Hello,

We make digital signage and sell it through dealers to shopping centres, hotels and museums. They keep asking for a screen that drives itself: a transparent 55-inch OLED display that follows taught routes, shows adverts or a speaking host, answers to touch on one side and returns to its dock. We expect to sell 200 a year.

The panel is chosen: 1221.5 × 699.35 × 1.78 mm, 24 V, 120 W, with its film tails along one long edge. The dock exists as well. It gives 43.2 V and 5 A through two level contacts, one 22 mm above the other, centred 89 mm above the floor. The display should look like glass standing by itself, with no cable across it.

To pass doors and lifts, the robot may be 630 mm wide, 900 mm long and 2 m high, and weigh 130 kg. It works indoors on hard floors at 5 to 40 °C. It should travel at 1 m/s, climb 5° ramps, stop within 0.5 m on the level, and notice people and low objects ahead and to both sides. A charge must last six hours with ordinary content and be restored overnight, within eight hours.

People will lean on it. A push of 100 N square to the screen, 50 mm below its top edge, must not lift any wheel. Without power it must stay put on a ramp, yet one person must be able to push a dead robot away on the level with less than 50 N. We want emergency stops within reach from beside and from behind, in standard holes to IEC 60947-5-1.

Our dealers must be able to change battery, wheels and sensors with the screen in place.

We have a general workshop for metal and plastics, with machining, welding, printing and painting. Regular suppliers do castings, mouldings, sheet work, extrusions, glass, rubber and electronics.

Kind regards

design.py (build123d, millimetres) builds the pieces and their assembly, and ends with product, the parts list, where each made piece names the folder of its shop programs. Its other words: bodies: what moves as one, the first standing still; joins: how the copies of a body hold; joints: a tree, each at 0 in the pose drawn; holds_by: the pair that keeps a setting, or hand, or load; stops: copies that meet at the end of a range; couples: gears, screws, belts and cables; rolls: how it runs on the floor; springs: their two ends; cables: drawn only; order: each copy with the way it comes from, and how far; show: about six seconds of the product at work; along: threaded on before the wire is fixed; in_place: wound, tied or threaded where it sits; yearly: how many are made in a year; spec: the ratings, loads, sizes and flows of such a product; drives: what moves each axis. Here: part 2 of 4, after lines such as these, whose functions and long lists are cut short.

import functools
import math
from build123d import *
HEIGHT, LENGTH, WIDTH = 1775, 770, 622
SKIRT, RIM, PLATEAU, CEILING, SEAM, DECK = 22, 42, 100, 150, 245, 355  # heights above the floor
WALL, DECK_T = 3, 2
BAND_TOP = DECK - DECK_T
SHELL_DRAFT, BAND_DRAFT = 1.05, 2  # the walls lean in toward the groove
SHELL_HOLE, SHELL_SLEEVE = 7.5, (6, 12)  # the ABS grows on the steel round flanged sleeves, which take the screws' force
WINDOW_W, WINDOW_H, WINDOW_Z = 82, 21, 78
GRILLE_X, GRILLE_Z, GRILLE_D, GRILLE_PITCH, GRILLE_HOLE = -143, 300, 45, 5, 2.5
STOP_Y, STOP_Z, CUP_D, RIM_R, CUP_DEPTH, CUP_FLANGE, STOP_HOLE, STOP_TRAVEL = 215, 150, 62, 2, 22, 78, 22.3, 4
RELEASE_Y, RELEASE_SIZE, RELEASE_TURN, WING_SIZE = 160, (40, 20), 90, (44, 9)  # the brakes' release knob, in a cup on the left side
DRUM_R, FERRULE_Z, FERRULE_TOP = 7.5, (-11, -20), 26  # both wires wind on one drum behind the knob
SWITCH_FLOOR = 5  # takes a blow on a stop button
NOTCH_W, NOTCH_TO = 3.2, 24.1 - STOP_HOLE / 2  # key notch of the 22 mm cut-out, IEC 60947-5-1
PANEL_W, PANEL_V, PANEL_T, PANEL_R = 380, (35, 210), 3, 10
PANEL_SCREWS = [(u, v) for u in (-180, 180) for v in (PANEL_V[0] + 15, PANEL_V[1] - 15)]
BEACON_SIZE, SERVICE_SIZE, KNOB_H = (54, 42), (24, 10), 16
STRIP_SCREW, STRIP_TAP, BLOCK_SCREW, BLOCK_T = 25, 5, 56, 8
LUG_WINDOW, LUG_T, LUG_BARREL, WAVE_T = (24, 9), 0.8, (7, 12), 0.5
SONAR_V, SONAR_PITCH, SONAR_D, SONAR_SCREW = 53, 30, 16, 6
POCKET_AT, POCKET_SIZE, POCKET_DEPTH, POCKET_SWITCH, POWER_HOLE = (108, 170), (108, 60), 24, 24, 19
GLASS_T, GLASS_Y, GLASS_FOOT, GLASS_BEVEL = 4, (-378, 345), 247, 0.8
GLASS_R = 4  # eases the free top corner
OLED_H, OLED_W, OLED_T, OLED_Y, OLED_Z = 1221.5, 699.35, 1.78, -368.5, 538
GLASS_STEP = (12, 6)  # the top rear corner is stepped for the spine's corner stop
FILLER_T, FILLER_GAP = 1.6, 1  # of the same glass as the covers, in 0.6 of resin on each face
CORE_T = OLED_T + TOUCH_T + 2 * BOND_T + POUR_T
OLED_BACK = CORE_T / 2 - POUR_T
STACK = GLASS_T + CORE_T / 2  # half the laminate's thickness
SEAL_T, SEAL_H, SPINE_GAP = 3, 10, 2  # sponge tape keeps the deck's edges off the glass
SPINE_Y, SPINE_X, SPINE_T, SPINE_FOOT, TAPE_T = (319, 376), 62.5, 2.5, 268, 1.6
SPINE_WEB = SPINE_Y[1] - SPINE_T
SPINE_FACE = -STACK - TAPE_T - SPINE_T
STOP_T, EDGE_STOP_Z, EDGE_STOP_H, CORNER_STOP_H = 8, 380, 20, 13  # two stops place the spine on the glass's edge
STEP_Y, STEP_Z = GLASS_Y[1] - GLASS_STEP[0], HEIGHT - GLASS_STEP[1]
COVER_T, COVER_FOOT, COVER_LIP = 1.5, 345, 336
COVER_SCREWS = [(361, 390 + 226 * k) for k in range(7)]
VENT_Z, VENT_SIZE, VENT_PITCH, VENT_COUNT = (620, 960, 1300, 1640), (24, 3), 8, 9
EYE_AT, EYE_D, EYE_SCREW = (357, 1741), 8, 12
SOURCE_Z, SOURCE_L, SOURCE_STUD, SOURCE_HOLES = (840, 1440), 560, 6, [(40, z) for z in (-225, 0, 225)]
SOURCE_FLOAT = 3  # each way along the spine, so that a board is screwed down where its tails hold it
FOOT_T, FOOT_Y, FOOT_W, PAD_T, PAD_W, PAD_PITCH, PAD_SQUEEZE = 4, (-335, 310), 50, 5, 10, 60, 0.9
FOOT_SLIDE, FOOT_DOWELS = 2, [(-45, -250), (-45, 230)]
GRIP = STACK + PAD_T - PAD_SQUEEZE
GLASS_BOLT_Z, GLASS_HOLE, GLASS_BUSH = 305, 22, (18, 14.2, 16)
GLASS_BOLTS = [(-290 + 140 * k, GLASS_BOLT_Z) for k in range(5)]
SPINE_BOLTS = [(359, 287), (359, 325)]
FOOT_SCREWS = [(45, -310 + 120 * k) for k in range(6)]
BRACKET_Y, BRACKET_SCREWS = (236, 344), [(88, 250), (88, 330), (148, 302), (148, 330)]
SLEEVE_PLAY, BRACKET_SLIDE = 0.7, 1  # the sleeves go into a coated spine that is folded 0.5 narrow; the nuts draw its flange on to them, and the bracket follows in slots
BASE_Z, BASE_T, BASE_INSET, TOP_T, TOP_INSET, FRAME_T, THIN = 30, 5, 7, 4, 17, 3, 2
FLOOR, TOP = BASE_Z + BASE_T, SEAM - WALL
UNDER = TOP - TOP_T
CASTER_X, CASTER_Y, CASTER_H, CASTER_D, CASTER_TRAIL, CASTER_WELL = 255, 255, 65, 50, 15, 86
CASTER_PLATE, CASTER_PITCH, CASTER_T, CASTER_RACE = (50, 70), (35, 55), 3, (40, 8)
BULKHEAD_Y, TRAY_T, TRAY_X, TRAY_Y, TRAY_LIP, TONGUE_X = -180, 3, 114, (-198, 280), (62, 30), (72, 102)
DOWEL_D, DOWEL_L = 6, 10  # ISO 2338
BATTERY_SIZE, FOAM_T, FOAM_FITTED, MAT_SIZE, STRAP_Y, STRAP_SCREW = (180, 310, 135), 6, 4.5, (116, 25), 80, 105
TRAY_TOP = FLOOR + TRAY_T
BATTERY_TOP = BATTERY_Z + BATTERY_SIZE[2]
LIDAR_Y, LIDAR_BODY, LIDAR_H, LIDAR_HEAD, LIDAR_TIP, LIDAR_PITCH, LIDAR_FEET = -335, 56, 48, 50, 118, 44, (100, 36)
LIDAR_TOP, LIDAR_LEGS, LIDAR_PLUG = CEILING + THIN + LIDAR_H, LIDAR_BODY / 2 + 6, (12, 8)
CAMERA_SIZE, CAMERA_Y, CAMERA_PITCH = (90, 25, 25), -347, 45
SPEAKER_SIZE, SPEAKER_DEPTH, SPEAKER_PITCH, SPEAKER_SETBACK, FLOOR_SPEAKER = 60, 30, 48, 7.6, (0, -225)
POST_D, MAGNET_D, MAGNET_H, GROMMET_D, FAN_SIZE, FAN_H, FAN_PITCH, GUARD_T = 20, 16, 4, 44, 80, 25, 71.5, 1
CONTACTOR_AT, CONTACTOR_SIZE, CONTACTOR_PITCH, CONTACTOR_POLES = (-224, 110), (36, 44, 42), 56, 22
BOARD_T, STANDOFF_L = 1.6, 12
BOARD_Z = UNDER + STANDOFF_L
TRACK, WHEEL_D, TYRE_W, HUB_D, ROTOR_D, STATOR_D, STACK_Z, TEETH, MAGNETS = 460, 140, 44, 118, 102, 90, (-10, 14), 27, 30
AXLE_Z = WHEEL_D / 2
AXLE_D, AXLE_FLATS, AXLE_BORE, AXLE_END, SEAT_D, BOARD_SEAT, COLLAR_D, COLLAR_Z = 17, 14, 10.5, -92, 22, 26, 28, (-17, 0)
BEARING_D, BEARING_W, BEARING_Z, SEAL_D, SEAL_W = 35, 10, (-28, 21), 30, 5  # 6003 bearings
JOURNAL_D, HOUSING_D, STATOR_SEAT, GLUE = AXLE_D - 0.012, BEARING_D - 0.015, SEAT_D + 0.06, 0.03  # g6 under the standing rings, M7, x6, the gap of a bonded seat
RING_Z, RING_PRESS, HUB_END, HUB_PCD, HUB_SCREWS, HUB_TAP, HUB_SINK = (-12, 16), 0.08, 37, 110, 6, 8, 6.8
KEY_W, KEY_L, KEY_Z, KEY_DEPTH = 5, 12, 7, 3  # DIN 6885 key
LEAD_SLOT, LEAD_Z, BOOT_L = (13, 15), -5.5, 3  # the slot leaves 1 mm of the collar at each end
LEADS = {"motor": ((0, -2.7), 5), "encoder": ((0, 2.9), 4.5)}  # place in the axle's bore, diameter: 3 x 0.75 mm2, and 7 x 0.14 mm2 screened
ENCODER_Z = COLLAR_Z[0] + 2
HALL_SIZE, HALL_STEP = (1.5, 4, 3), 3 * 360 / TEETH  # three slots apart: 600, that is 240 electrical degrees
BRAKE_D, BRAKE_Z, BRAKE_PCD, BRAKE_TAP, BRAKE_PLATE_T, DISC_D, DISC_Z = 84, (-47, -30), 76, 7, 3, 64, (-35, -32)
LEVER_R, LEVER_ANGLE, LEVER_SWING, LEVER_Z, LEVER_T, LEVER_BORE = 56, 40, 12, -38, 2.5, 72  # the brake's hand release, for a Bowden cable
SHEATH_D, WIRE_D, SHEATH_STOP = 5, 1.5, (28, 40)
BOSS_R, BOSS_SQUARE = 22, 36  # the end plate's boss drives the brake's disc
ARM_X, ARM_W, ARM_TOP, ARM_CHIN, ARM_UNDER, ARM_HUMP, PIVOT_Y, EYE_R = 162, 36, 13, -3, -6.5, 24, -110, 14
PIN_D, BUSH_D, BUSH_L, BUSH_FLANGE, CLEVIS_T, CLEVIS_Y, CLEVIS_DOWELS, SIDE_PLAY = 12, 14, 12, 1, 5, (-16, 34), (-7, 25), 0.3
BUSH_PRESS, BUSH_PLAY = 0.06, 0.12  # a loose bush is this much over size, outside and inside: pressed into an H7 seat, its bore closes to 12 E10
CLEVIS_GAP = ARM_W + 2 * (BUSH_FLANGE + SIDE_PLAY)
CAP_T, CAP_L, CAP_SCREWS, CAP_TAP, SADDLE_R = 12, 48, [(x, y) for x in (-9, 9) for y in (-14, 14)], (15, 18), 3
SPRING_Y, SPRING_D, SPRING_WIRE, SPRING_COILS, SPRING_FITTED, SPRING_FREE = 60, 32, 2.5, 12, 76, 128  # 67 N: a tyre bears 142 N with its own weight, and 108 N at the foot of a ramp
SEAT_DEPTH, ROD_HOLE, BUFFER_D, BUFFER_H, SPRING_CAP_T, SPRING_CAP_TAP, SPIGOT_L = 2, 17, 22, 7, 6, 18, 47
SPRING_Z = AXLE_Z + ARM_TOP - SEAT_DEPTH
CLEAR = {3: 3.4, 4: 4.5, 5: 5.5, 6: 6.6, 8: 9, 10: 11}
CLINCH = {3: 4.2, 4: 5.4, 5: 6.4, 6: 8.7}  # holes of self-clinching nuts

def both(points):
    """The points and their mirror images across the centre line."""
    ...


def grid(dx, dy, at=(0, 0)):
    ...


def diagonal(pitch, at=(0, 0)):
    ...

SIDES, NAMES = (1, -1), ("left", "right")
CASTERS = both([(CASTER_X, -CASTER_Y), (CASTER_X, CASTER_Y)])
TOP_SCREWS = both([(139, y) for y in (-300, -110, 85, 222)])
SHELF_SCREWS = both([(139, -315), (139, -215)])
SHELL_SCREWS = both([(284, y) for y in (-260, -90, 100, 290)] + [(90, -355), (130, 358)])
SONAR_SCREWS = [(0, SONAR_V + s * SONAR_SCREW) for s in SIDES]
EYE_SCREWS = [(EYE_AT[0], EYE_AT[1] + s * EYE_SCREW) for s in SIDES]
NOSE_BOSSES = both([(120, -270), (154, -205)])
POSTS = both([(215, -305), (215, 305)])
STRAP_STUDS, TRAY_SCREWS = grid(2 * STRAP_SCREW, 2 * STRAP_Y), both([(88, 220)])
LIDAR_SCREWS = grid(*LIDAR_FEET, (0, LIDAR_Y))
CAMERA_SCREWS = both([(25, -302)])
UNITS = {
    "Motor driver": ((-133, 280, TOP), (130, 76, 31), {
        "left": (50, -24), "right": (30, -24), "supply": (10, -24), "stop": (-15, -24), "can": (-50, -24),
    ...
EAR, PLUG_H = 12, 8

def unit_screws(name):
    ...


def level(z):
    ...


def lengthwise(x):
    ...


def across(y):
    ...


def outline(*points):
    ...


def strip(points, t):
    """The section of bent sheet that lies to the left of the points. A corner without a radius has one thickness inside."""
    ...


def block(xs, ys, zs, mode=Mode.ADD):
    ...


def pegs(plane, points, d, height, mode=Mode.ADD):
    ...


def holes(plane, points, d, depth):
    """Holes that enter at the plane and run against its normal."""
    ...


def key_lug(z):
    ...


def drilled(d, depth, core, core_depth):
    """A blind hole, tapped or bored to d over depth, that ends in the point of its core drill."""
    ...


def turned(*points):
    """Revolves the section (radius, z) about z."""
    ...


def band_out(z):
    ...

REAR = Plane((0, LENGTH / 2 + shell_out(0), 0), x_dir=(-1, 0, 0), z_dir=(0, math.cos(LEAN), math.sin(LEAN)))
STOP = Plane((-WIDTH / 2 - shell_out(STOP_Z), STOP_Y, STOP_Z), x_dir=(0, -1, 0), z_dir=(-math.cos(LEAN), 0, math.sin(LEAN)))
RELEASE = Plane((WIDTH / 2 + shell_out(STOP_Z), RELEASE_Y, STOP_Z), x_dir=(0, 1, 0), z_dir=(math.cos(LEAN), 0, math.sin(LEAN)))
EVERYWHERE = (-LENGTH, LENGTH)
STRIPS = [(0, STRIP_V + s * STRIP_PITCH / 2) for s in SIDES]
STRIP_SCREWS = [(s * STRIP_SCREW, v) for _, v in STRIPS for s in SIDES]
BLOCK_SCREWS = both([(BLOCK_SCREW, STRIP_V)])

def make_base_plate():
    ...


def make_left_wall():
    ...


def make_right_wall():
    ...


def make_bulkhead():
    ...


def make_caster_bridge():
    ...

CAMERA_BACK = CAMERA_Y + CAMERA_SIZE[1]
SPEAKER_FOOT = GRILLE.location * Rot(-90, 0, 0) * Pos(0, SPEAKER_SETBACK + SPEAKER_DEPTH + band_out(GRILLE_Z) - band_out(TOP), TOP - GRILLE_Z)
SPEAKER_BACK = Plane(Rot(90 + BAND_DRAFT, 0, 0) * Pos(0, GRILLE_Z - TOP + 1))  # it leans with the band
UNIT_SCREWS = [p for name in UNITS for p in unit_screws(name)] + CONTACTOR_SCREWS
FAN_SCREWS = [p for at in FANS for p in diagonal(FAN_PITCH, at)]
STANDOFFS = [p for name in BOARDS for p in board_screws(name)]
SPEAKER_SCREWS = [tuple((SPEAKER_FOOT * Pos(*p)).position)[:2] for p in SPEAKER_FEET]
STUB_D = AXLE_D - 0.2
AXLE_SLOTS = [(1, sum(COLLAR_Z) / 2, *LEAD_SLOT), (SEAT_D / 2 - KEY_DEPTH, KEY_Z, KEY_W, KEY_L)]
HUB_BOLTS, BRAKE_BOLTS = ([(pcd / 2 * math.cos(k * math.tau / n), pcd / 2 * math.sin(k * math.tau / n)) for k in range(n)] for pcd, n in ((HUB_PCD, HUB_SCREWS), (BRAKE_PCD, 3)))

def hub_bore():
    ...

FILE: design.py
def hub_outside():
    r = HUB_D / 2
    return [(22, HUB_END), (24, HUB_END - 2), (24, 27), (26, 25), (r - 2, 25), (r, 23), (r, 0.5 - TYRE_W / 2), (r - 0.5, -TYRE_W / 2)]


def make_hub():
    with BuildPart() as hub:
        turned(*hub_bore(), *hub_outside())
        with Locations(*[(x, y, -TYRE_W / 2) for x, y in HUB_BOLTS]):
            add(drilled(3, HUB_TAP, 2.5, HUB_TAP + 2).mirror(Plane.XY), mode=Mode.SUBTRACT)
    return hub.part


def plate_sections():
    """The end plate's bore, its spigot side and its outer side."""
    b, z, spigot, r = HOUSING_D / 2, BEARING_Z[0], ROTOR_D / 2 - 0.05, HUB_D / 2
    inner = z + BEARING_W
    return (
        [(b + 0.5, inner), (b, inner - 0.5), (b, z), (SEAL_D / 2, z), (SEAL_D / 2, -HUB_END)],
        [(spigot - 0.5, inner), (spigot, inner - 0.5), (spigot, -TYRE_W / 2), (r, -TYRE_W / 2), (r, z)],
        [(BOSS_R - 1, -HUB_END), (BOSS_R, 1 - HUB_END), (BOSS_R, z), (r, z)],
    )


def make_end_plate():
    bore, spigot, outer = plate_sections()
    with BuildPart() as plate:
        turned(*bore, *outer, *spigot[-2::-1])
        with Locations(*[Pos(x, y, BEARING_Z[0]) * Rot(180, 0, 0) for x, y in HUB_BOLTS]):
            CounterSinkHole(CLEAR[3] / 2, HUB_SINK / 2, 10, 90)
        with BuildSketch(level(-HUB_END)):
            Circle(BOSS_R + 1)
            Rectangle(BOSS_SQUARE, BOSS_SQUARE, mode=Mode.SUBTRACT)
        extrude(amount=BRAKE_Z[1] + HUB_END, mode=Mode.SUBTRACT)
    return plate.part


def make_brake_plate():
    """It is pushed sideways on to the axle's flats, and takes the brake's torque."""
    with BuildPart() as plate:
        with BuildSketch():
            Circle(BRAKE_D / 2 + 3)
            with Locations((0, -STUB_D / 2 - 0.5)):
                Rectangle(AXLE_FLATS + 0.2, BRAKE_D, align=(Align.CENTER, Align.MIN), mode=Mode.SUBTRACT)
        extrude(amount=BRAKE_PLATE_T)
        with Locations(*[Pos(x, y) * Rot(180, 0, 0) for x, y in BRAKE_BOLTS]):
            CounterSinkHole(CLEAR[3] / 2, HUB_SINK / 2, BRAKE_PLATE_T, 90)
    return plate.part


LEVER = Rot(0, 0, LEVER_ANGLE) * Pos(LEVER_R, 0, LEVER_Z)  # at the lever's eye; the cable pulls toward -y


def make_brake():
    """Coil, springs, armature and counter plate. Its bore centres it on the axle, disc and release lever lie in its grooves, and a post takes the cable's sheath."""
    (back, front), (a, b), bore, room = BRAKE_Z, DISC_Z, STUB_D / 2 + 0.05, BOSS_R + 1.5
    with BuildPart() as brake:
        turned((bore, back), (BRAKE_D / 2, back), (BRAKE_D / 2, front), (room, front), (room, b + 0.05), (DISC_D / 2 + 1, b + 0.05), (DISC_D / 2 + 1, a - 0.05), (room, a - 0.05),
               (room, -HUB_END - 2), (bore, -HUB_END - 2))
        add(make_ring(LEVER_BORE - 0.1, BRAKE_D + 1, LEVER_Z - LEVER_T / 2 - 0.05, LEVER_Z + LEVER_T / 2 + 0.05), mode=Mode.SUBTRACT)
        post, near, far = Vector(LEVER_R, -sum(SHEATH_STOP) / 2), *SHEATH_STOP
        with BuildSketch(level(back + 1)), PolarLocations(BRAKE_D / 2 - 2, 1, LEVER_ANGLE + math.degrees(math.atan2(post.Y, post.X))):
            Rectangle(post.length - BRAKE_D / 2 + 4, 8, align=(Align.MIN, Align.CENTER))
        extrude(amount=6)
        pegs(Plane(LEVER * Pos(0, -near) * Rot(90, 0, 0)), [(0, 0)], SHEATH_D + 3, far - near)
        holes(Plane(LEVER * Pos(0, -far) * Rot(90, 0, 0)), [(0, 0)], WIRE_D + 1, far - near)
        pegs(level(back), BRAKE_BOLTS, 3, BRAKE_TAP, Mode.SUBTRACT)
    return brake.part


def make_brake_lever():
    """A ring that turns on ball ramps and lifts the armature; the brake's springs bring it back."""
    with BuildPart() as lever:
        with BuildSketch(level(LEVER_Z)):
            Circle(BRAKE_D / 2)
            with PolarLocations(LEVER_R / 2, 1, LEVER_ANGLE):
                SlotCenterToCenter(LEVER_R, 10)
            with PolarLocations(LEVER_R, 1, LEVER_ANGLE):
                Circle(WIRE_D, mode=Mode.SUBTRACT)
            Circle(LEVER_BORE / 2, mode=Mode.SUBTRACT)
        extrude(amount=LEVER_T / 2, both=True)
    return lever.part


def make_brake_disc():
    with BuildPart() as disc:
        with BuildSketch(level(DISC_Z[0])):
            Circle(DISC_D / 2)
            RectangleRounded(BOSS_SQUARE + 0.15, BOSS_SQUARE + 0.15, 3, mode=Mode.SUBTRACT)
        extrude(amount=DISC_Z[1] - DISC_Z[0])
    return disc.part


def make_hub_cap():
    with BuildPart() as cap:
        turned((0, HUB_END), (SEAL_D / 2, HUB_END), (SEAL_D / 2, HUB_END - SEAL_W), (SEAL_D / 2 - 2, HUB_END - SEAL_W), (SEAL_D / 2 - 2, HUB_END - 2), (0, HUB_END - 2))
    return cap.part


def arm_shape():
    """The arm from the side, its origin on the axle, which it rides on."""
    tip, eye = SPRING_Y + 20, PIVOT_Y - EYE_R
    with BuildSketch(mode=Mode.PRIVATE) as shape:
        add(outline((tip, ARM_TOP), (40, ARM_TOP, 8), (CAP_L / 2, ARM_HUMP, 10), (-CAP_L / 2, ARM_HUMP, 40), (eye, EYE_R, 12), (eye, -EYE_R, 12),
                    (-70, -EYE_R, 40), (-36, ARM_UNDER, 20), (34, ARM_UNDER, 10), (44, ARM_CHIN, 8), (tip, ARM_CHIN, 3)))
    return shape.sketch


def make_arm():
    shape = arm_shape()
    with BuildPart() as arm:
        extrude(Plane.YZ * shape, ARM_W / 2, both=True)
        with BuildSketch(Plane.YZ), Locations((0, AXLE_FLATS / 2)):
            RectangleRounded(AXLE_D, 2 * EYE_R, SADDLE_R, align=(Align.CENTER, Align.MAX))
        extrude(amount=ARM_W, both=True, mode=Mode.SUBTRACT)
        holes(lengthwise(ARM_W / 2), [(PIVOT_Y, 0)], BUSH_D, ARM_W)
        holes(level(ARM_TOP), [(0, SPRING_Y)], SPRING_D + 1, SEAT_DEPTH)
        holes(level(ARM_TOP), [(0, SPRING_Y)], ROD_HOLE, ARM_W)
        with Locations(*[(x, y, ARM_UNDER) for x, y in CAP_SCREWS]):
            add(drilled(5, CAP_TAP[0], 4.2, CAP_TAP[1]).mirror(Plane.XY), mode=Mode.SUBTRACT)
    return arm.part


def make_axle_cap():
    with BuildPart() as cap:
        with BuildSketch():
            RectangleRounded(ARM_W, CAP_L, 5)
        extrude(amount=CAP_T)
        holes(level(CAP_T), CAP_SCREWS, CLEAR[5], CAP_T)
    return cap.part


def make_clevis():
    x, pivot = CLEVIS_GAP / 2 + CLEVIS_T, AXLE_Z - FLOOR
    with BuildPart() as clevis:
        with BuildSketch(across(CLEVIS_Y[1])):
            add(strip([(-x, pivot + 15), (-x, 0), (x, 0), (x, pivot + 15)], CLEVIS_T))
        extrude(amount=CLEVIS_Y[1] - CLEVIS_Y[0])
        fillet(clevis.edges().filter_by(Axis.X).group_by(Axis.Z)[-1], 6)
        holes(lengthwise(x), [(0, pivot)], PIN_D, 2 * x)
        holes(level(CLEVIS_T), [(0, y) for y in CLEVIS_DOWELS], DOWEL_D + 0.1, CLEVIS_T)
    return clevis.part


PIN_GRIP, PIN_R, CLIP_D, CLIP_T = CLEVIS_GAP + 2 * CLEVIS_T + 0.5, PIN_D / 2 - 0.02, 9, 1.1  # DIN 6799 clip
PIN_HEAD, PIN_END, PIN_GROOVE = (18, 3), -PIN_GRIP - 4, (-PIN_GRIP - CLIP_T - 0.05, -PIN_GRIP)
PIN_SHANK = [(PIN_R - 0.8, PIN_END), (PIN_R, PIN_END + 0.8), (PIN_R, 0), (PIN_HEAD[0] / 2, 0)]


def make_pivot_pin():
    with BuildPart() as pin:
        turned((0, PIN_END), *PIN_SHANK, (PIN_HEAD[0] / 2, PIN_HEAD[1]), (0, PIN_HEAD[1]))
        add(make_ring(CLIP_D, PIN_HEAD[0], *PIN_GROOVE), mode=Mode.SUBTRACT)
    return pin.part


def spring_cap_outside():
    r, spigot = SPRING_D / 2 + 1.5, BUFFER_D / 2
    return [(r, SPRING_CAP_T), (r, 0), (spigot, 0), (spigot, 1 - SPIGOT_L), (spigot - 1, -SPIGOT_L)]


def make_spring_cap():
    """It is screwed up against the head of its bolt; the spigot guides the spring and carries the bump stop."""
    with BuildPart() as cap:
        turned((5, SPRING_CAP_T - SPRING_CAP_TAP), (5, SPRING_CAP_T), *spring_cap_outside(), (CLEAR[10] / 2, -SPIGOT_L), (CLEAR[10] / 2, SPRING_CAP_T - SPRING_CAP_TAP - 0.2))
    return cap.part


def make_ring(bore, outside, z0, z1):
    with BuildPart(mode=Mode.PRIVATE) as ring:
        turned((bore / 2, z0), (outside / 2, z0), (outside / 2, z1), (bore / 2, z1))
    return ring.part


def make_spring():
    return make_ring(SPRING_D - 2 * SPRING_WIRE, SPRING_D, 0, SPRING_FITTED)


def stator_teeth():
    with BuildSketch(mode=Mode.PRIVATE) as teeth:
        Circle(STATOR_D / 2)
        Circle(STATOR_D / 2 - 2, mode=Mode.SUBTRACT)
        with PolarLocations(STATOR_D / 2, TEETH, 180 / TEETH):
            Rectangle(8, 2, mode=Mode.SUBTRACT)
        with PolarLocations(37, TEETH):
            Rectangle(14, 3.6)
        Circle(31)
    return teeth.sketch


def hall_places():
    """Three slot openings at the air gap, opposite the key."""
    return PolarLocations(STATOR_D / 2 - 1, 3, 180 - HALL_STEP, 3 * HALL_STEP)


def make_stator():
    teeth = stator_teeth()
    with BuildPart() as stator:
        extrude(level(STACK_Z[0]) * teeth, STACK_Z[1] - STACK_Z[0])
        holes(level(COLLAR_Z[1]), [(0, 0)], 52, COLLAR_Z[1] - STACK_Z[0])
        holes(level(STACK_Z[1]), [(0, 0)], SEAT_D, 20)
        block((0, SEAT_D / 2 + KEY_W - KEY_DEPTH + 0.3), (-KEY_W / 2, KEY_W / 2), STACK_Z, Mode.SUBTRACT)
        with Locations((0, 0, STACK_Z[0])), hall_places():
            Box(3, HALL_SIZE[1] + 0.1, 2 * HALL_SIZE[2] + 0.4, mode=Mode.SUBTRACT)
    return stator.part


def make_winding():
    teeth = stator_teeth()
    with BuildPart() as winding:
        turned((31, STACK_Z[0] - 5, 3), (42, STACK_Z[0] - 5, 3), (42, STACK_Z[1] + 5, 3), (31, STACK_Z[1] + 5, 3))
        extrude(level(STACK_Z[0]) * teeth, STACK_Z[1] - STACK_Z[0], mode=Mode.SUBTRACT)
    return winding.part


def make_magnet_ring():
    with BuildPart() as ring:
        with BuildSketch(level(STACK_Z[0])):
            with PolarLocations(STATOR_D / 2 + 2, MAGNETS):
                Rectangle(3, 8.5)
        extrude(amount=STACK_Z[1] - STACK_Z[0])
        r = (ROTOR_D + RING_PRESS) / 2
        turned((ROTOR_D / 2 - 3, RING_Z[0]), (r, RING_Z[0]), (r, RING_Z[1]), (ROTOR_D / 2 - 3, RING_Z[1]))
    return ring.part


def make_encoder_board():
    """The ring lies against the axle's shoulder. Its Hall board reaches over the winding, and the sensors' notches in the stator clock it."""
    z, bore, arc = ENCODER_Z, BOARD_SEAT / 2 + GLUE, 2 * HALL_STEP + 12
    with BuildPart() as board:
        turned((bore, z), (30, z), (30, z + BOARD_T), (bore, z + BOARD_T))
        revolve(Rot(0, 0, 180 - arc / 2) * (Plane.XZ * outline((28, z - BOARD_T), (STATOR_D / 2, z - BOARD_T), (STATOR_D / 2, z), (28, z))), Axis.Z, arc)
        with Locations((0, 0, STACK_Z[0] + HALL_SIZE[2] / 2)), hall_places():
            Box(*HALL_SIZE)
        with Locations((0, 0, (z + STACK_Z[0]) / 2)), hall_places(), GridLocations(0, 1.27, 1, 3):
            Box(0.4, 0.4, STACK_Z[0] - z)
        block((20, 24), (0.5, 5.5), (z + BOARD_T, LEAD_Z + 2.5))  # socket of the lead
    return board.part


def make_tyre():
    with BuildPart() as tyre:
        turned((HUB_D / 2 + GLUE, -TYRE_W / 2), (WHEEL_D / 2, -TYRE_W / 2, 6), (WHEEL_D / 2, TYRE_W / 2, 6), (HUB_D / 2 + GLUE, TYRE_W / 2))
    return tyre.part


def make_key():
    with BuildPart() as key:
        with BuildSketch(Plane.YZ):
            SlotOverall(KEY_L, KEY_W, rotation=90)
        extrude(amount=KEY_W)
    return key.part


def make_lead_grommet():
    _, z, width, length = AXLE_SLOTS[0]
    with BuildPart() as grommet:
        with BuildSketch(lengthwise(5)), Locations((0, z)):
            SlotOverall(length, width, rotation=90)
            SlotOverall(length - 2, width - 2, rotation=90, mode=Mode.SUBTRACT)
        extrude(amount=6)
    return grommet.part


def make_axle_boot():
    """It closes the axle's bore and grips both leads."""
    r = STUB_D / 2
    with BuildPart() as boot:
        turned((0, 0), (r, 0), (r, 4), (r + 2, 4), (r + 2, -BOOT_L, 1.5), (0, -BOOT_L))
        for at, d in LEADS.values():
            holes(Plane.XY, [at], d, BOOT_L)
    return boot.part


def make_bush():
    bore, seat = (PIN_D + BUSH_PLAY) / 2, (BUSH_D + BUSH_PRESS) / 2
    with BuildPart() as bush:
        turned((bore, BUSH_FLANGE), (10, BUSH_FLANGE), (10, 0), (seat, 0), (seat, BUSH_FLANGE - BUSH_L), (bore, BUSH_FLANGE - BUSH_L))
    return bush.part


RACE_TOP = CASTER_H - CASTER_T - 1
RACE_FOOT = RACE_TOP - CASTER_RACE[1]


def make_caster_plate():
    under, r, head = CASTER_H - CASTER_T, CASTER_RACE[0] / 2 - 1, RACE_FOOT - 0.1
    with BuildPart() as plate:
        with BuildSketch(level(CASTER_H)):
            RectangleRounded(*CASTER_PLATE, 6)
        extrude(amount=-CASTER_T)
        turned((0, under), (r, under), (r, RACE_TOP), (6, RACE_TOP), (6, head), (10, head), (10, head - 2), (0, head - 2))
        holes(level(CASTER_H), grid(*CASTER_PITCH), CLEAR[5], CASTER_T)
    return plate.part


def make_caster_fork():
    axle, r, root = CASTER_D / 2, CASTER_RACE[0] / 2, RACE_FOOT + 2
    with BuildPart() as fork:
        turned((6.05, RACE_FOOT), (r, RACE_FOOT), (r, RACE_TOP - 0.05), (6.05, RACE_TOP - 0.05))
        for s in SIDES:
            with BuildSketch(lengthwise(s * 12.5)):
                add(outline((-14, root), (14, root), (CASTER_TRAIL + 9, axle - 8, 6), (CASTER_TRAIL - 9, axle - 8, 6)))
            extrude(amount=1.25, both=True)
        pegs(lengthwise(-15), [(CASTER_TRAIL, axle)], 8, 30)
        for s in SIDES:
            pegs(lengthwise(s * 10.1), [(CASTER_TRAIL, axle)], 12, s * 2)
    return fork.part


def make_caster_wheel():
    with BuildPart() as wheel:
        turned((4.03, -10), (CASTER_D / 2, -10, 4), (CASTER_D / 2, 10, 4), (4.03, 10))
    return wheel.part


# ---------------------------------------------------------------- screen


def glass_shape(top=HEIGHT):
    """The laminate from the side, up to top; its hidden front corner is clipped, and the corner in the spine is stepped."""
    with BuildSketch(mode=Mode.PRIVATE) as shape:
        add(outline((GLASS_Y[0], HEIGHT, GLASS_R), (GLASS_Y[0], COVER_FOOT), (FOOT_Y[0] - 5, GLASS_FOOT), (GLASS_Y[1], GLASS_FOOT),
                    (GLASS_Y[1], STEP_Z), (STEP_Y, STEP_Z, GLASS_R), (STEP_Y, HEIGHT)))
        Rectangle(2 * LENGTH, 2 * top, mode=Mode.INTERSECT)
        with Locations(*GLASS_BOLTS):
            Circle(GLASS_HOLE / 2, mode=Mode.SUBTRACT)
    return shape.sketch


def make_glass():
    shape = glass_shape()
    with BuildPart() as glass:
        extrude(Plane.YZ * shape, GLASS_T)
        chamfer(glass.faces().sort_by(Axis.X)[0].outer_wire().edges() + glass.faces().sort_by(Axis.X)[-1].outer_wire().edges(), GLASS_BEVEL)
    return glass.part


def make_filler():
    shape = glass_shape(OLED_Z - FILLER_GAP)
    with BuildPart() as filler:
        extrude(Plane.YZ * shape, FILLER_T / 2, both=True)
    return filler.part


def make_deck_seal():  # it turns round the glass's front edge to the middle
    front, end, out = GLASS_Y[0], SPINE_Y[0] - SPINE_GAP, STACK + SEAL_T
    with BuildPart() as seal:
        with BuildSketch():
            add(outline((0, front - SEAL_T), (out, front - SEAL_T), (out, end), (STACK, end), (STACK, front), (0, front)))
        extrude(amount=SEAL_H / 2, both=True)
    return seal.part


def make_slab(xs, ys, zs):
    with BuildPart() as slab:
        block(xs, ys, zs)
    return slab.part


OLED_SPAN = (OLED_Y, OLED_Y + OLED_W), (OLED_Z, OLED_Z + OLED_H)
SOURCE_FACE = SPINE_WEB - SOURCE_STUD - BOARD_T
SOURCE_SCREWS = [(x, z + v) for z in SOURCE_Z for x, v in SOURCE_HOLES]
SPINE_STOP = Plane(((SPINE_FACE + SPINE_X) / 2, SPINE_Y[1], sum(SOURCE_Z) / 2), x_dir=(-1, 0, 0), z_dir=(0, 1, 0))  # at hand height, between the source boards


def make_edge_seal():
    shape = glass_shape()
    with BuildPart() as seal:
        extrude(Plane.YZ * shape, CORE_T / 2, both=True)
        split(bisect_by=level(OLED_Z), keep=Keep.TOP)
        block(EVERYWHERE, (OLED_Y, LENGTH), OLED_SPAN[1], Mode.SUBTRACT)
    return seal.part


def make_bond_resin():
    """Poured while shims at the rim keep the covers apart: it takes up the glass's waves and the tolerances of panel and filler"""
    shape, filler = glass_shape(OLED_Z), make_filler()
    with BuildPart() as resin:
        extrude(Plane.YZ * shape, CORE_T / 2, both=True)
        add(filler, mode=Mode.SUBTRACT)
        block((OLED_BACK, CORE_T / 2), *OLED_SPAN)
    return resin.part


def make_source_board():
    """A source driver board, with the film tails that join it to the panel's edge"""
    face = SOURCE_FACE
    with BuildPart() as board:
        block((12, 48), (face, face + BOARD_T), (-SOURCE_L / 2, SOURCE_L / 2))
        for k in range(4):
            with BuildSketch(level(SOURCE_L * (k - 1.5) / 4)):
                add(strip([(0.2, OLED_SPAN[0][1]), (0.2, face - 0.2, 8), (20, face - 0.2)], 0.4))
            extrude(amount=25, both=True)
        block((24, 44), (face - 10, face), (-SOURCE_L / 2 + 10, -SOURCE_L / 2 + 22))
        with BuildSketch(across(face)), Locations(*SOURCE_HOLES):
            SlotOverall(CLEAR[3] + 2 * SOURCE_FLOAT, CLEAR[3], rotation=90)
        extrude(amount=-BOARD_T, mode=Mode.SUBTRACT)
    return board.part


def make_spine():
    with BuildPart() as spine:
        with BuildSketch(level(SPINE_FOOT)):
            add(strip([(SPINE_X, SPINE_Y[0] + 6), (SPINE_X, SPINE_Y[1]), (SPINE_FACE, SPINE_Y[1]), (SPINE_FACE, SPINE_Y[0])], SPINE_T))
        extrude(amount=HEIGHT - SPINE_FOOT)
        block((STACK, WIDTH), (0, SPINE_Y[1] - 24), (COVER_FOOT - 3, HEIGHT), Mode.SUBTRACT)  # the opening under the cover
        holes(lengthwise(SPINE_X), COVER_SCREWS, CLINCH[3], SPINE_T)
        holes(lengthwise(SPINE_X), SPINE_BOLTS, CLEAR[8], SPINE_X - SPINE_FACE)
        holes(lengthwise(SPINE_FACE + SPINE_T), [EYE_AT], EYE_D, SPINE_T)
        holes(lengthwise(SPINE_FACE + SPINE_T), EYE_SCREWS, CLEAR[3], SPINE_T)
        holes(SPINE_STOP, [(0, 0)], STOP_HOLE, SPINE_T)
        x, _, z = SPINE_STOP.origin
        block((x - NOTCH_TO, x), (SPINE_WEB, SPINE_Y[1]), (z - NOTCH_W / 2, z + NOTCH_W / 2), Mode.SUBTRACT)  # its key notch
    return spine.part


def make_spine_cover():
    x, lip = SPINE_X + COVER_T, STACK + TAPE_T
    with BuildPart() as cover:
        with BuildSketch(level(COVER_FOOT)):
            add(strip([(lip, COVER_LIP), (lip, SPINE_Y[0]), (x, SPINE_Y[0]), (x, SPINE_Y[1] - 2 * SPINE_T)], COVER_T))
        extrude(amount=HEIGHT - COVER_FOOT)
        with BuildSketch(lengthwise(x)), Locations(*[(SPINE_Y[0] + 21, z) for z in VENT_Z]), GridLocations(0, VENT_PITCH, 1, VENT_COUNT):
            SlotOverall(*VENT_SIZE)
        extrude(amount=-COVER_T, mode=Mode.SUBTRACT)
        holes(lengthwise(x), COVER_SCREWS, CLEAR[3], COVER_T)
    return cover.part

def make_spine_cap():
    x0, x1, y0, y1 = SPINE_FACE + SPINE_T, SPINE_X - SPINE_T, SPINE_Y[0] + COVER_T + 0.3, SPINE_WEB
    lip, notch = STACK + TAPE_T + COVER_T + 0.3, STEP_Y + GLASS_R
    with BuildPart() as cap:
        with BuildSketch():
            add(outline((x0, notch), (lip, notch, 1.5), (lip, y0, 2), (x1 + 2, y0, 2), (x1 + 2, y1 - 23), (x1, y1 - 23), (x1, y1, SPINE_T), (x0, y1, SPINE_T)))
        extrude(amount=-SPINE_T)
    return cap.part


def make_edge_stop():
    """It is bonded to the spine's web, and bears on the glass's rear edge under the panel"""
    with BuildPart() as stop:
        with BuildSketch(Plane.YZ):
            RectangleRounded(SPINE_WEB - GLASS_Y[1], EDGE_STOP_H, 1, align=(Align.MIN, Align.CENTER))
        extrude(amount=STOP_T / 2, both=True)
    return stop.part


def make_corner_stop():
    """It is bonded between web and cap. It bears on the glass's rear edge, and its finger on the step, which gives the spine its height"""
    back, finger, top = SPINE_WEB - GLASS_Y[1], GLASS_R + 1 - GLASS_STEP[0], GLASS_STEP[1] - SPINE_T
    with BuildPart() as stop:
        with BuildSketch(Plane.YZ):
            add(outline((0, 0), (0, top - CORNER_STOP_H, 1), (back, top - CORNER_STOP_H, 1), (back, top, 1), (finger, top), (finger, 0)))
        extrude(amount=STOP_T / 2, both=True)
    return stop.part


def make_foot(side):
    """An angle of the foot clamp. The one on the display side stands on two dowels and runs on past the spine; the other slides in slots"""
    end = FOOT_Y[1] if side > 0 else BRACKET_Y[1]
    with BuildPart() as angle:
        with BuildSketch(across(end)):
            add(strip([(GRIP, BAND_TOP), (GRIP, TOP), (GRIP + FOOT_W, TOP)], FOOT_T))
        extrude(amount=end - FOOT_Y[0])
        with BuildSketch(level(TOP)):
            with Locations(*FOOT_SCREWS):
                SlotOverall(CLEAR[6] + 2 * FOOT_SLIDE, CLEAR[6]) if side > 0 else Circle(CLEAR[6] / 2)
            if side < 0:
                near, far = ((-x, y) for x, y in FOOT_DOWELS)
                with Locations(near):
                    Circle(DOWEL_D / 2 + 0.15)
                with Locations(far):
                    SlotOverall(DOWEL_D + 2, DOWEL_D + 0.3, rotation=90)
        extrude(amount=FOOT_T, mode=Mode.SUBTRACT)
        if side < 0:
            block((GRIP, GRIP + FOOT_T), (end, SPINE_Y[1] - 3), (SPINE_FOOT, BAND_TOP))
        holes(lengthwise(GRIP + FOOT_T), GLASS_BOLTS + SPINE_BOLTS, CLEAR[8], FOOT_T)
        if side < 0:
            mirror(about=Plane.YZ, mode=Mode.REPLACE)
    return angle.part


def make_clamp_angle():
    return make_foot(1)


def make_foot_angle():
    return make_foot(-1)


def make_clamp_pad():  # 40 Shore A, squeezed 18%: each presses with 5 kN, and a shove at the top takes 1.2 kN off it
    with BuildPart() as pad:
        with BuildSketch(Plane.YZ):
            RectangleRounded(FOOT_Y[1] - FOOT_Y[0] - 6, PAD_W, 2)
        extrude(amount=PAD_T)
    return pad.part


def make_setting_strip():
    with BuildPart() as seat:
        with BuildSketch():
            RectangleRounded(2 * STACK + 4, FOOT_Y[1] - FOOT_Y[0], 2)
        extrude(amount=GLASS_FOOT - TOP)
    return seat.part


def make_spine_bracket():
    y0, y1 = BRACKET_Y
    with BuildPart() as bracket:
        with BuildSketch(across(y1)):
            add(strip([(SPINE_X, SPINE_FOOT), (SPINE_X, TOP), (BRACKET_SCREWS[-1][0] + 13, TOP)], FOOT_T))
        extrude(amount=y1 - y0)
        with BuildSketch(lengthwise(SPINE_X)):
            add(outline((y0, SPINE_FOOT), (SPINE_Y[1] - 3, SPINE_FOOT), (SPINE_Y[1] - 3, COVER_FOOT - 4, 4), (SPINE_Y[0], COVER_FOOT - 4, 10)))
        extrude(amount=FOOT_T)
        holes(lengthwise(SPINE_X + FOOT_T), SPINE_BOLTS, CLEAR[8], FOOT_T)
        with BuildSketch(level(TOP)), Locations(*BRACKET_SCREWS):
            SlotOverall(CLEAR[6] + 2 * BRACKET_SLIDE, CLEAR[6])
        extrude(amount=FOOT_T, mode=Mode.SUBTRACT)
    return bracket.part


SLEEVE_D, SLEEVE_L, SPACER_L, SPACER_EDGE = 14, SPINE_X - SPINE_FACE - 2 * SPINE_T - SLEEVE_PLAY, 2 * GRIP, 0.3


def make_spine_sleeve():  # keeps the bolts from crushing the spine
    return make_ring(CLEAR[8], SLEEVE_D, 0, SLEEVE_L)


def make_glass_spacer():
    """The glass bolt draws both angles hard on it, at 20 N m: its length sets the pads' squeeze, and the bolt's force passes the glass by"""
    r, bore, edge = SLEEVE_D / 2, CLEAR[8] / 2, SPACER_EDGE
    with BuildPart() as spacer:
        turned((bore, 0), (r - edge, 0), (r, edge), (r, SPACER_L - edge), (r - edge, SPACER_L), (bore, SPACER_L))
    return spacer.part


# ---------------------------------------------------------------- bought units


def make_unit(name):
    """A cased unit with fins, mounting ears and keyed plugs."""
    at, (length, width, height), sockets = UNITS[name]
    with BuildPart() as unit:
        with BuildSketch():
            RectangleRounded(length, width, 3)
        extrude(amount=height)
        block((-length / 2 + 3, length / 2 - 3), (-width / 2 - EAR, width / 2 + EAR), (0, THIN))
        with Locations((0, 0, height)), GridLocations(10, 0, int(length / 10) - 1, 1):
            Box(5, width - 48, 10, mode=Mode.SUBTRACT)
        with Locations(*[(x, y, height) for x, y in sockets.values()]):
            Box(15, 9, 2 * PLUG_H)
        holes(level(THIN), [(x - at[0], y - at[1]) for x, y in unit_screws(name)], CLEAR[4], THIN)
    return unit.part


def make_contactor():
    """Two poles on top, and the coil's plug between them and the edge."""
    width, length, height = CONTACTOR_SIZE
    with BuildPart() as contactor:
        with BuildSketch():
            RectangleRounded(width, length, 5)
        extrude(amount=height)
        with BuildSketch():
            SlotOverall(CONTACTOR_PITCH + 14, 14, rotation=90)
        extrude(amount=THIN)
        pegs(level(height), [(0, s * CONTACTOR_POLES / 2) for s in SIDES], 10, PLUG_H)
        with Locations((width / 2 - 5, 0, height)):
            Box(6, 8, 2 * PLUG_H)
        holes(level(THIN), [(0, s * CONTACTOR_PITCH / 2) for s in SIDES], CLEAR[4], THIN)
    return contactor.part


POLE_AT, POLE_H, POLE_TAP, FUSE_H = (40, 125), 8, 12, 16
POLE_TOP = BATTERY_SIZE[2] + POLE_H


def make_battery():
    with BuildPart() as battery:
        with BuildSketch():
            RectangleRounded(*BATTERY_SIZE[:2], 6)
        extrude(amount=BATTERY_SIZE[2])
        pegs(level(BATTERY_SIZE[2]), both([POLE_AT]), 18, POLE_H)
        pegs(level(BATTERY_SIZE[2]), [(0, POLE_AT[1])], 12, POLE_H)  # data plug
        holes(level(POLE_TOP), both([POLE_AT]), 6, POLE_TAP)
    return battery.part


def make_battery_fuse():
    with BuildPart() as fuse:
        block((-11, 11), (-11, 25), (0, FUSE_H))
        holes(level(FUSE_H), [(0, 0)], CLEAR[6], FUSE_H)
    return fuse.part


def make_lidar():
    """It hangs head down; z = 0 is level with the top of the shelf."""
    tip = LIDAR_TIP - CEILING - THIN
    with BuildPart() as lidar:
        with BuildSketch(level(0.5)):
            RectangleRounded(LIDAR_BODY, LIDAR_BODY, 6)
        extrude(amount=LIDAR_H - 0.5)
        turned((0, 1), (LIDAR_HEAD / 2, 1), (LIDAR_HEAD / 2, -3), (LIDAR_HEAD / 2 - 2, tip, 3), (0, tip))
        pegs(level(LIDAR_H), [(0, 0)], *LIDAR_PLUG)
        holes(level(LIDAR_H), grid(LIDAR_PITCH, LIDAR_PITCH), 3, 6)
    return lidar.part


def make_depth_camera():
    length, depth, height = CAMERA_SIZE
    with BuildPart() as camera:
        with BuildSketch(Plane.XZ):
            RectangleRounded(length, height, 6)
        extrude(amount=-depth)
        holes(Plane.XZ, [(-25, 0), (0, 0), (25, 0)], 10, 1)
        holes(across(depth - 5), both([(CAMERA_PITCH / 2, 0)]), 3, 5)
        block((length / 2, length / 2 + 10), (depth - 12, depth - 3), (-4, 4))
    return camera.part


def make_speaker():
    with BuildPart() as speaker:
        with BuildSketch():
            RectangleRounded(SPEAKER_SIZE, SPEAKER_SIZE, 5)
        extrude(amount=-SPEAKER_DEPTH)
        revolve(Plane.XZ * outline((0, 0), (23, 0), (8, -7), (0, -5)), Axis.Z, mode=Mode.SUBTRACT)
        holes(Plane.XY, grid(SPEAKER_PITCH, SPEAKER_PITCH), CLEAR[3], SPEAKER_DEPTH)
    return speaker.part


def make_fan():
    with BuildPart() as fan:
        with BuildSketch():
            RectangleRounded(FAN_SIZE, FAN_SIZE, 4)
            Circle(FAN_SIZE / 2 - 2, mode=Mode.SUBTRACT)
        extrude(amount=FAN_H)
        pegs(Plane.XY, [(0, 0)], 32, FAN_H - 2)
        with Locations((0, 0, 1)), PolarLocations(27, 4, 45):
            Box(26, 3, 2)
        with Locations((0, 0, FAN_H / 2)), PolarLocations(25, 7):
            Box(22, 20, 1.2, rotation=(40, 0, 0))
        holes(level(FAN_H), grid(FAN_PITCH, FAN_PITCH), CLEAR[4], FAN_H)
    return fan.part


def make_finger_guard():
    with BuildPart() as guard:
        with BuildSketch():
            for r in range(FAN_SIZE // 2, 0, -8):
                Circle(r)
                Circle(r - 2, mode=Mode.SUBTRACT)
            with PolarLocations(0, 2, 45, 180):
                Rectangle(FAN_PITCH * math.sqrt(2), 3)
            with GridLocations(FAN_PITCH, FAN_PITCH, 2, 2):
                Circle(4.25)
                Circle(CLEAR[4] / 2, mode=Mode.SUBTRACT)
        extrude(amount=GUARD_T)
    return guard.part


STOP_NECK, NECK_L, STOP_DEPTH, ISOLATOR_DEPTH, POWER_DEPTH, PANEL_NUT = 22, 14, 40, 50, 30, 4


def make_panel_switch(bezel, neck, depth, bore, bore_depth):
    """The fixed part of a panel switch: bezel on z = 0, threaded neck and contacts behind."""
    with BuildPart() as switch:
        turned((0, 3), (bezel / 2 - 1, 3), (bezel / 2, 2), (bezel / 2, 0), (neck / 2, 0), (neck / 2, -NECK_L), (neck / 2 - 1, -NECK_L), (neck / 2 - 1, -depth), (0, -depth))
        if neck == STOP_NECK:
            key_lug(0)
        holes(level(3), [(0, 0)], bore, bore_depth)
    return switch.part


def make_isolator():
    """Its neck comes through the panel from behind and takes the bezel."""
    with BuildPart() as isolator:
        block((-24, 24), (-24, 24), (-PANEL_T, -ISOLATOR_DEPTH))
        pegs(level(-PANEL_T), [(0, 0)], STOP_NECK, PANEL_T + PANEL_NUT)
        key_lug(2.5 - PANEL_T)
        holes(level(PANEL_NUT), [(0, 0)], 12, 15)
        holes(level(-8), [(0, 0)], 18, 3)
    return isolator.part


def make_stop_button():
    z = 3 + STOP_TRAVEL
    with BuildPart() as button:
        turned((0, z + 9), (9, z + 9, 12), (15, z + 6, 2), (15, z), (5.97, z), (5.97, -6), (0, -6))
    return button.part


def make_isolator_shaft():
    with BuildPart() as shaft:
        turned((0, PANEL_NUT + 0.1), (5.97, PANEL_NUT + 0.1), (5.97, -8.05), (8.9, -8.05), (8.9, -10.95), (0, -10.95))
        block((-3, 3), (-3, 3), (PANEL_NUT, KNOB_H - 4))
    return shaft.part


def make_isolator_knob():
    with BuildPart() as knob:
        turned((0, 6), (21, 6), (22, PANEL_NUT + 0.1), (0, PANEL_NUT + 0.1))
        with BuildSketch(level(6)):
            add(outline((0, 34, 3), (-9, -20, 4), (9, -20, 4)))
        extrude(amount=KNOB_H - 6)
        block((-2.98, 2.98), (-2.98, 2.98), (0, KNOB_H - 3), Mode.SUBTRACT)
    return knob.part


DRUM_Z = (FERRULE_Z[0] + 3, FERRULE_Z[1] - 3)


def make_release_control():
    """A quarter turn pulls two Bowden cables 12 mm, and a detent keeps each end. Its neck comes through the cup from behind and takes a nut."""
    (d, depth), seat, wires = RELEASE_SIZE, -SWITCH_FLOOR, [(DRUM_R, z) for z in FERRULE_Z]
    with BuildPart() as control:
        turned((0, PANEL_NUT), (STOP_NECK / 2, PANEL_NUT), (STOP_NECK / 2, seat), (14, seat), (14, seat - 1), (d / 2, seat - 1), (d / 2, seat - depth), (0, seat - depth))
        pegs(across(FERRULE_TOP), wires, SHEATH_D + 3, FERRULE_TOP / 2)
        key_lug(seat + 2.5)
        holes(level(PANEL_NUT), [(0, 0)], 12, 15)
        holes(level(DRUM_Z[0]), [(0, 0)], 2 * (DRUM_R + WIRE_D), DRUM_Z[0] - DRUM_Z[1])
        holes(across(0), wires, WIRE_D + 1, FERRULE_TOP)
    return control.part


def make_release_shaft():
    r, top, end = DRUM_R - WIRE_D / 2, DRUM_Z[0] - 0.05, DRUM_Z[1] + 0.05
    with BuildPart() as shaft:
        turned((0, PANEL_NUT + 0.1), (5.97, PANEL_NUT + 0.1), (5.97, top), (r, top), (r, end), (0, end))
        block((-3, 3), (-3, 3), (PANEL_NUT, KNOB_H - 4))
    return shaft.part


def make_release_knob():
    root = PANEL_NUT + 0.5
    with BuildPart() as knob:
        pegs(level(root), [(0, 0)], STOP_NECK, 3)
        with BuildSketch(level(root)):
            SlotOverall(*WING_SIZE, rotation=90)
        extrude(amount=CUP_DEPTH - 2 - root)
        fillet(knob.edges().group_by(Axis.Z)[-1], 2)
        block((-2.98, 2.98), (-2.98, 2.98), (0, KNOB_H - 3), Mode.SUBTRACT)
    return knob.part


def make_snap_module(size, depth):
    """A module that clips into a cut-out of the rear panel."""
    with BuildPart() as module:
        for grow, z0, z1 in ((3, 0, 1), (-0.3, -depth, 0), (1, -PANEL_T - 1.5, -PANEL_T)):
            with BuildSketch(level(z0)):
                RectangleRounded(size[0] + grow, size[1] + max(grow if z1 >= 0 else -2, -2), 1.5)
            extrude(amount=z1 - z0)
    return module.part


def make_sonar():
    with BuildPart() as sonar:
        block((-27, 27), (-11, 11), (-PANEL_T - 12, -PANEL_T))
        pegs(level(-PANEL_T), both([(SONAR_PITCH / 2, 0)]), SONAR_D, PANEL_T + 0.5)
        holes(level(-PANEL_T), [(0, s * SONAR_SCREW) for s in SIDES], 3, 6)
    return sonar.part


def make_jack():
    with BuildPart() as jack:
        turned((2.8, 2), (5, 2), (5, 0), (4, 0), (4, -8), (3.25, -8), (3.25, -13), (0, -13), (0, -7), (2.8, -7))
    return jack.part


def make_eye():
    with BuildPart() as eye:
        block((0, 8), (-9, 11), (-16, 16))
        pegs(Plane.YZ, [(0, 0)], EYE_D - 0.3, -SPINE_T)
        pegs(Plane.YZ, [(0, s * EYE_SCREW) for s in SIDES], 3, 5, Mode.SUBTRACT)
    return eye.part


def make_grommet():
    r = GROMMET_D / 2
    with BuildPart() as grommet:
        turned((r - 2, 2), (r + 3, 2), (r + 3, 0), (r, 0), (r, -TOP_T), (r + 2, -TOP_T), (r + 2, -TOP_T - 2), (r - 2, -TOP_T - 2))
    return grommet.part


def make_weld_stud():
    with BuildPart() as stud:
        turned((0, 0), (3.25, 0), (3.25, -0.8), (2.5, -0.8), (2.5, -11), (1.5, -12), (0, -12))
    return stud.part


def make_tapped_stud():
    with BuildPart() as stud:
        turned((0, 0), (3.25, 0), (3.25, 0.8), (2.5, 0.8), (2.5, SOURCE_STUD), (1.5, SOURCE_STUD), (1.5, 0.8), (0, 0.8))
    return stud.part


def make_dowel():
    r = DOWEL_D / 2
    with BuildPart() as dowel:
        turned((0, 0), (r - 0.6, 0), (r, 0.6), (r, DOWEL_L - 0.6), (r - 0.6, DOWEL_L), (0, DOWEL_L))
    return dowel.part


def make_shell_sleeve():
    shank, flange = SHELL_SLEEVE
    with BuildPart() as sleeve:
        turned((2.15, 0), (shank / 2, 0), (shank / 2, 2 * WALL), (flange / 2, 2 * WALL), (flange / 2, 2 * WALL + WASHER_T), (2.15, 2 * WALL + WASHER_T))
    return sleeve.part


def make_ring_lug():
    reach, length = LUG_BARREL
    with BuildPart() as lug:
        with BuildSketch():
            SlotCenterPoint((reach / 2, 0), (reach, 0), 7)
            Circle(1.6, mode=Mode.SUBTRACT)
        extrude(amount=LUG_T)
        pegs(Plane.XY, [(reach, 0)], 4.5, length)
    return lug.part


def make_clip():
    with BuildPart() as clip:
        with BuildSketch():
            Circle(9.25)
            Circle(CLIP_D / 2, mode=Mode.SUBTRACT)
            Polygon((0, 0), (10, -7), (10, 7), align=None, mode=Mode.SUBTRACT)
        extrude(amount=CLIP_T)
    return clip.part


HEADS = {  # standard: size: head diameter, head height, key
    "ISO4762": {3: (5.5, 3, 2.5), 4: (7, 4, 3), 5: (8.5, 5, 4), 6: (10, 6, 5), 8: (13, 8, 6)},
    "ISO7380": {3: (5.7, 1.65, 2), 4: (7.6, 2.2, 2.5), 5: (9.5, 2.75, 3), 6: (10.5, 3.3, 4)},
    "ISO10642": {3: (6.72, 1.86, 2)},
    "ISO4017": {10: (16, 6.4, 0)},
}


@functools.cache
def make_screw(name):
    standard, size = name.split()
    d, length = map(int, size[1:].split("x"))
    head, h, key = HEADS[standard][d]
    r, top = d / 2, 0 if standard == "ISO10642" else h
    crown = {
        "ISO4762": [(r, 0), (head / 2, 0), (head / 2, 0.9 * h), (0.45 * head, h)],
        "ISO7380": [(r, 0), (head / 2, 0), (head / 2, 0.15 * h), (0.42 * head, 0.65 * h, h), (0.22 * head, h)],
        "ISO10642": [(r, -h), (head / 2, 0)],
        "ISO4017": [(r, h)],
    }[standard]
    with BuildPart() as screw:
        turned((0, -length), (0.8 * r, -length), (r, 0.2 * r - length), *crown, (0, top))
        with BuildSketch(level(top)):
            RegularPolygon((key or head) / 2, 6, major_radius=False)
        extrude(amount=-0.55 * h if key else -h, mode=Mode.SUBTRACT if key else Mode.ADD)
    return screw.part


def make_nut(d, flats, height, collar=0):
    with BuildPart() as nut:
        with BuildSketch():
            RegularPolygon(flats / 2, 6, major_radius=False)
        extrude(amount=height)
        if collar:
            pegs(level(height), [(0, 0)], flats - 1, collar)
        holes(level(height + collar), [(0, 0)], d, height + collar)
    return nut.part


CLINCH_BODY = {3: (6.3, 1.5), 4: (7.9, 2), 5: (8.7, 2), 6: (11, 4)}  # diameter, height


def make_clinch_nut(d):
    (body, height), shank = CLINCH_BODY[d], CLINCH[d]
    with BuildPart() as nut:
        turned((d / 2, -0.9), (shank / 2, -0.9), (shank / 2, 0), (body / 2, 0), (body / 2, height), (d / 2, height))
    return nut.part


def make_clinch_stud(d, length):
    with BuildPart() as stud:
        turned((0, 0), (d / 2, 0), (d / 2, length - 0.6), (d / 2 - 0.6, length), (0, length))
    return stud.part


# ---------------------------------------------------------------- places

FLIP = Rot(180, 0, 0)
OUTWARD = {1: Rot(0, 0, 180) * Rot(0, -90, 0), -1: Rot(0, -90, 0)}  # z away from the centre line, x upward
WHEELS = [Pos(s * TRACK / 2, 0, AXLE_Z) * OUTWARD[s] for s in SIDES]
ARMS = [Pos(s * ARM_X, 0, AXLE_Z) for s in SIDES]
PIVOTS = [Pos(s * ARM_X, PIVOT_Y, AXLE_Z) for s in SIDES]
STRUTS = [Pos(s * ARM_X, SPRING_Y) for s in SIDES]
LIGHTS = [Pos(0, 0, SEAM), Pos(0, 0, SEAM) * Rot(0, 180, 0)]
BACK = REAR.location
POCKET_FLOOR = BACK * Pos(*POCKET_AT, -POCKET_DEPTH)
STOPS = [STOP.location * Pos(0, 0, -CUP_DEPTH), POCKET_FLOOR * Pos(POCKET_SWITCH, 0), SPINE_STOP.location]
RELEASE_FLOOR = RELEASE.location * Pos(0, 0, -CUP_DEPTH)
SPEAKERS = [SPEAKER_FOOT * SPEAKER_BACK.location * Pos(0, 0, SPEAKER_DEPTH), Pos(*FLOOR_SPEAKER, FLOOR) * FLIP]
ANTENNAS = [Pos(s * (WIDTH / 2 + band_out(GRILLE_Z)), y, GRILLE_Z) * Rot(0, s * BAND_DRAFT, 0) * Pos(-s * WALL, 0) * OUTWARD[-s] for s, y in ((1, 40), (-1, -210))]
TOUCH_AT = (38, SPINE_WEB, 460)
LUGS = [BACK * Pos(*at, -PANEL_T) * FLIP for at in STRIPS]


def on(plane, points, turn=Location()):
    return [plane.location * Pos(*p) * turn for p in points]


WASHER_T = 0.8
# Screws between metal parts take medium thread locker. Those in or through plastic, on boards and at electric contacts go in dry.
SCREWS = {  # piece: standard size, places
    "Caster screw": ("ISO4762 M5x8", on(level(CASTER_H - CASTER_T), [p for at in CASTERS for p in grid(*CASTER_PITCH, at)], FLIP)),
    "Hub screw": ("ISO10642 M3x12", [w * place for w in WHEELS for place in on(level(BEARING_Z[0]), HUB_BOLTS, FLIP)]),
    "Brake screw": ("ISO10642 M3x8", [w * place for w in WHEELS for place in on(level(BRAKE_Z[0] - BRAKE_PLATE_T), BRAKE_BOLTS, FLIP)]),
    "Cap screw": ("ISO4762 M5x25", [a * place for a in ARMS for place in on(level(-AXLE_FLATS / 2 - CAP_T), CAP_SCREWS, FLIP)]),
    "Spring bolt": ("ISO4017 M10x140", [s * Pos(0, 0, SPRING_Z + SPRING_FITTED + SPRING_CAP_T) for s in STRUTS]),
    "Fuse screw": ("ISO4762 M6x25", on(level(BATTERY_TOP + POLE_H + FUSE_H), [POLE_AT])),
    "Pole screw": ("ISO4762 M6x10", on(level(BATTERY_TOP + POLE_H), both([POLE_AT])[1:])),
    "Tray screw": ("ISO4762 M5x8", on(level(TRAY_TOP), TRAY_SCREWS)),
    "Floor screw": ("ISO7380 M4x10", on(level(BASE_Z), CAMERA_SCREWS, FLIP)),
    "Floor speaker screw": ("ISO4762 M3x35", on(level(FLOOR + SPEAKER_DEPTH), diagonal(SPEAKER_PITCH, FLOOR_SPEAKER))),
    "Camera screw": ("ISO4762 M3x6", on(across(CAMERA_BACK + THIN), both([(CAMERA_PITCH / 2, WINDOW_Z)]), FLIP)),
    "Lidar screw": ("ISO4762 M3x6", on(level(LIDAR_TOP + THIN), grid(LIDAR_PITCH, LIDAR_PITCH, (0, LIDAR_Y)))),
    "Lidar foot screw": ("ISO7380 M4x6", on(level(CEILING - THIN), LIDAR_SCREWS, FLIP)),
    "Shelf screw": ("ISO7380 M4x8", on(level(CEILING), SHELF_SCREWS, FLIP)),
    "Post screw": ("ISO4762 M6x16", on(level(UNDER), POSTS, FLIP)),
    "Top plate screw": ("ISO7380 M5x10", on(level(TOP), TOP_SCREWS)),
    "Nose screw": ("ISO7380 M4x12", on(level(BASE_Z), NOSE_BOSSES, FLIP)),
    "Shell screw": ("ISO7380 M4x12", on(level(SEAM + WALL + WASHER_T), SHELL_SCREWS)),
    "Strip screw": ("ISO4762 M3x12", on(REAR.offset(-PANEL_T - BLOCK_T), STRIP_SCREWS, FLIP)),
    "Lug screw": ("ISO4762 M3x5", [lug * Pos(0, 0, LUG_T + WAVE_T) for lug in LUGS]),
    "Block screw": ("ISO7380 M4x12", on(REAR, BLOCK_SCREWS)),
    "Panel screw": ("ISO7380 M4x8", on(REAR, PANEL_SCREWS)),
    "Sonar screw": ("ISO7380 M3x8", on(REAR, SONAR_SCREWS)),
    "Unit screw": ("ISO4762 M4x6", on(level(TOP + THIN), UNIT_SCREWS + SPEAKER_SCREWS)),
    "Fan screw": ("ISO4762 M4x30", on(level(TOP + FAN_H + GUARD_T), FAN_SCREWS)),
    "Board screw": ("ISO4762 M3x6", on(level(BOARD_Z + BOARD_T), STANDOFFS)),
    "Speaker screw": ("ISO7380 M3x35", on(Plane(SPEAKERS[0]), diagonal(SPEAKER_PITCH))),
    "Source screw": ("ISO4762 M3x6", on(across(SOURCE_FACE), SOURCE_SCREWS)),
    "Cover screw": ("ISO7380 M3x6", on(lengthwise(SPINE_X + COVER_T), COVER_SCREWS)),
    "Eye screw": ("ISO7380 M3x6", on(lengthwise(SPINE_FACE), EYE_SCREWS, FLIP)),
    "Glass bolt": ("ISO4762 M8x40", on(lengthwise(-GRIP - FOOT_T), GLASS_BOLTS, FLIP)),
    "Spine bolt": ("ISO4762 M8x90", on(lengthwise(-GRIP - FOOT_T), SPINE_BOLTS, FLIP)),
    "Foot screw": ("ISO4762 M6x12", on(level(TOP + FOOT_T), both(FOOT_SCREWS))),
    "Bracket screw": ("ISO4762 M6x12", on(level(TOP + FOOT_T), BRACKET_SCREWS)),
}
NUTS = {  # self-clinching, in sheet that is thinner than its thread is wide: thread, places
    "Top plate nut": (5, on(level(UNDER - FRAME_T), TOP_SCREWS, FLIP)),
    "Shelf nut": (4, on(level(CEILING + THIN + FRAME_T), SHELF_SCREWS)),
    "Floor nut": (4, on(level(FLOOR + THIN), CAMERA_SCREWS)),
    "Lidar nut": (4, on(level(CEILING + THIN), LIDAR_SCREWS)),
    "Foot nut": (6, on(level(UNDER), both(FOOT_SCREWS) + BRACKET_SCREWS, FLIP)),
    "Panel nut": (4, on(REAR.offset(-WALL - PANEL_T), PANEL_SCREWS, FLIP)),
    "Speaker nut": (3, on(Plane(SPEAKERS[0]).offset(-SPEAKER_DEPTH - THIN), diagonal(SPEAKER_PITCH), FLIP)),
    "Cover nut": (3, on(lengthwise(SPINE_X - SPINE_T), COVER_SCREWS, FLIP)),
}


def at_each(places, piece):
    return [place * piece for place in places]


def screws(name):
    return at_each(SCREWS[name][1], make_screw(SCREWS[name][0]))


def nuts(name):
    return at_each(NUTS[name][1], make_clinch_nut(NUTS[name][0]))


def unit(name):
    return Pos(*UNITS[name][0]) * make_unit(name)


if __name__ == "__main__":
    bearings = [w * Pos(0, 0, z) for w in WHEELS for z in BEARING_Z]
    assembly = Compound(children=[
        make_base_plate(),  # Base plate-1
        make_left_wall(),  # Left wall-1
        make_right_wall(),  # Right wall-1
        *nuts("Top plate nut"),  # Top plate nut
        *nuts("Shelf nut"),  # Shelf nut
        across(BULKHEAD_Y).location * Pos(0, FLOOR) * make_bulkhead(),  # Bulkhead-1
        *at_each(on(level(FLOOR), CASTERS), make_caster_bridge()),  # Caster bridge
        *at_each(on(level(FLOOR), both([(ARM_X, PIVOT_Y)])), make_clevis()),  # Clevis
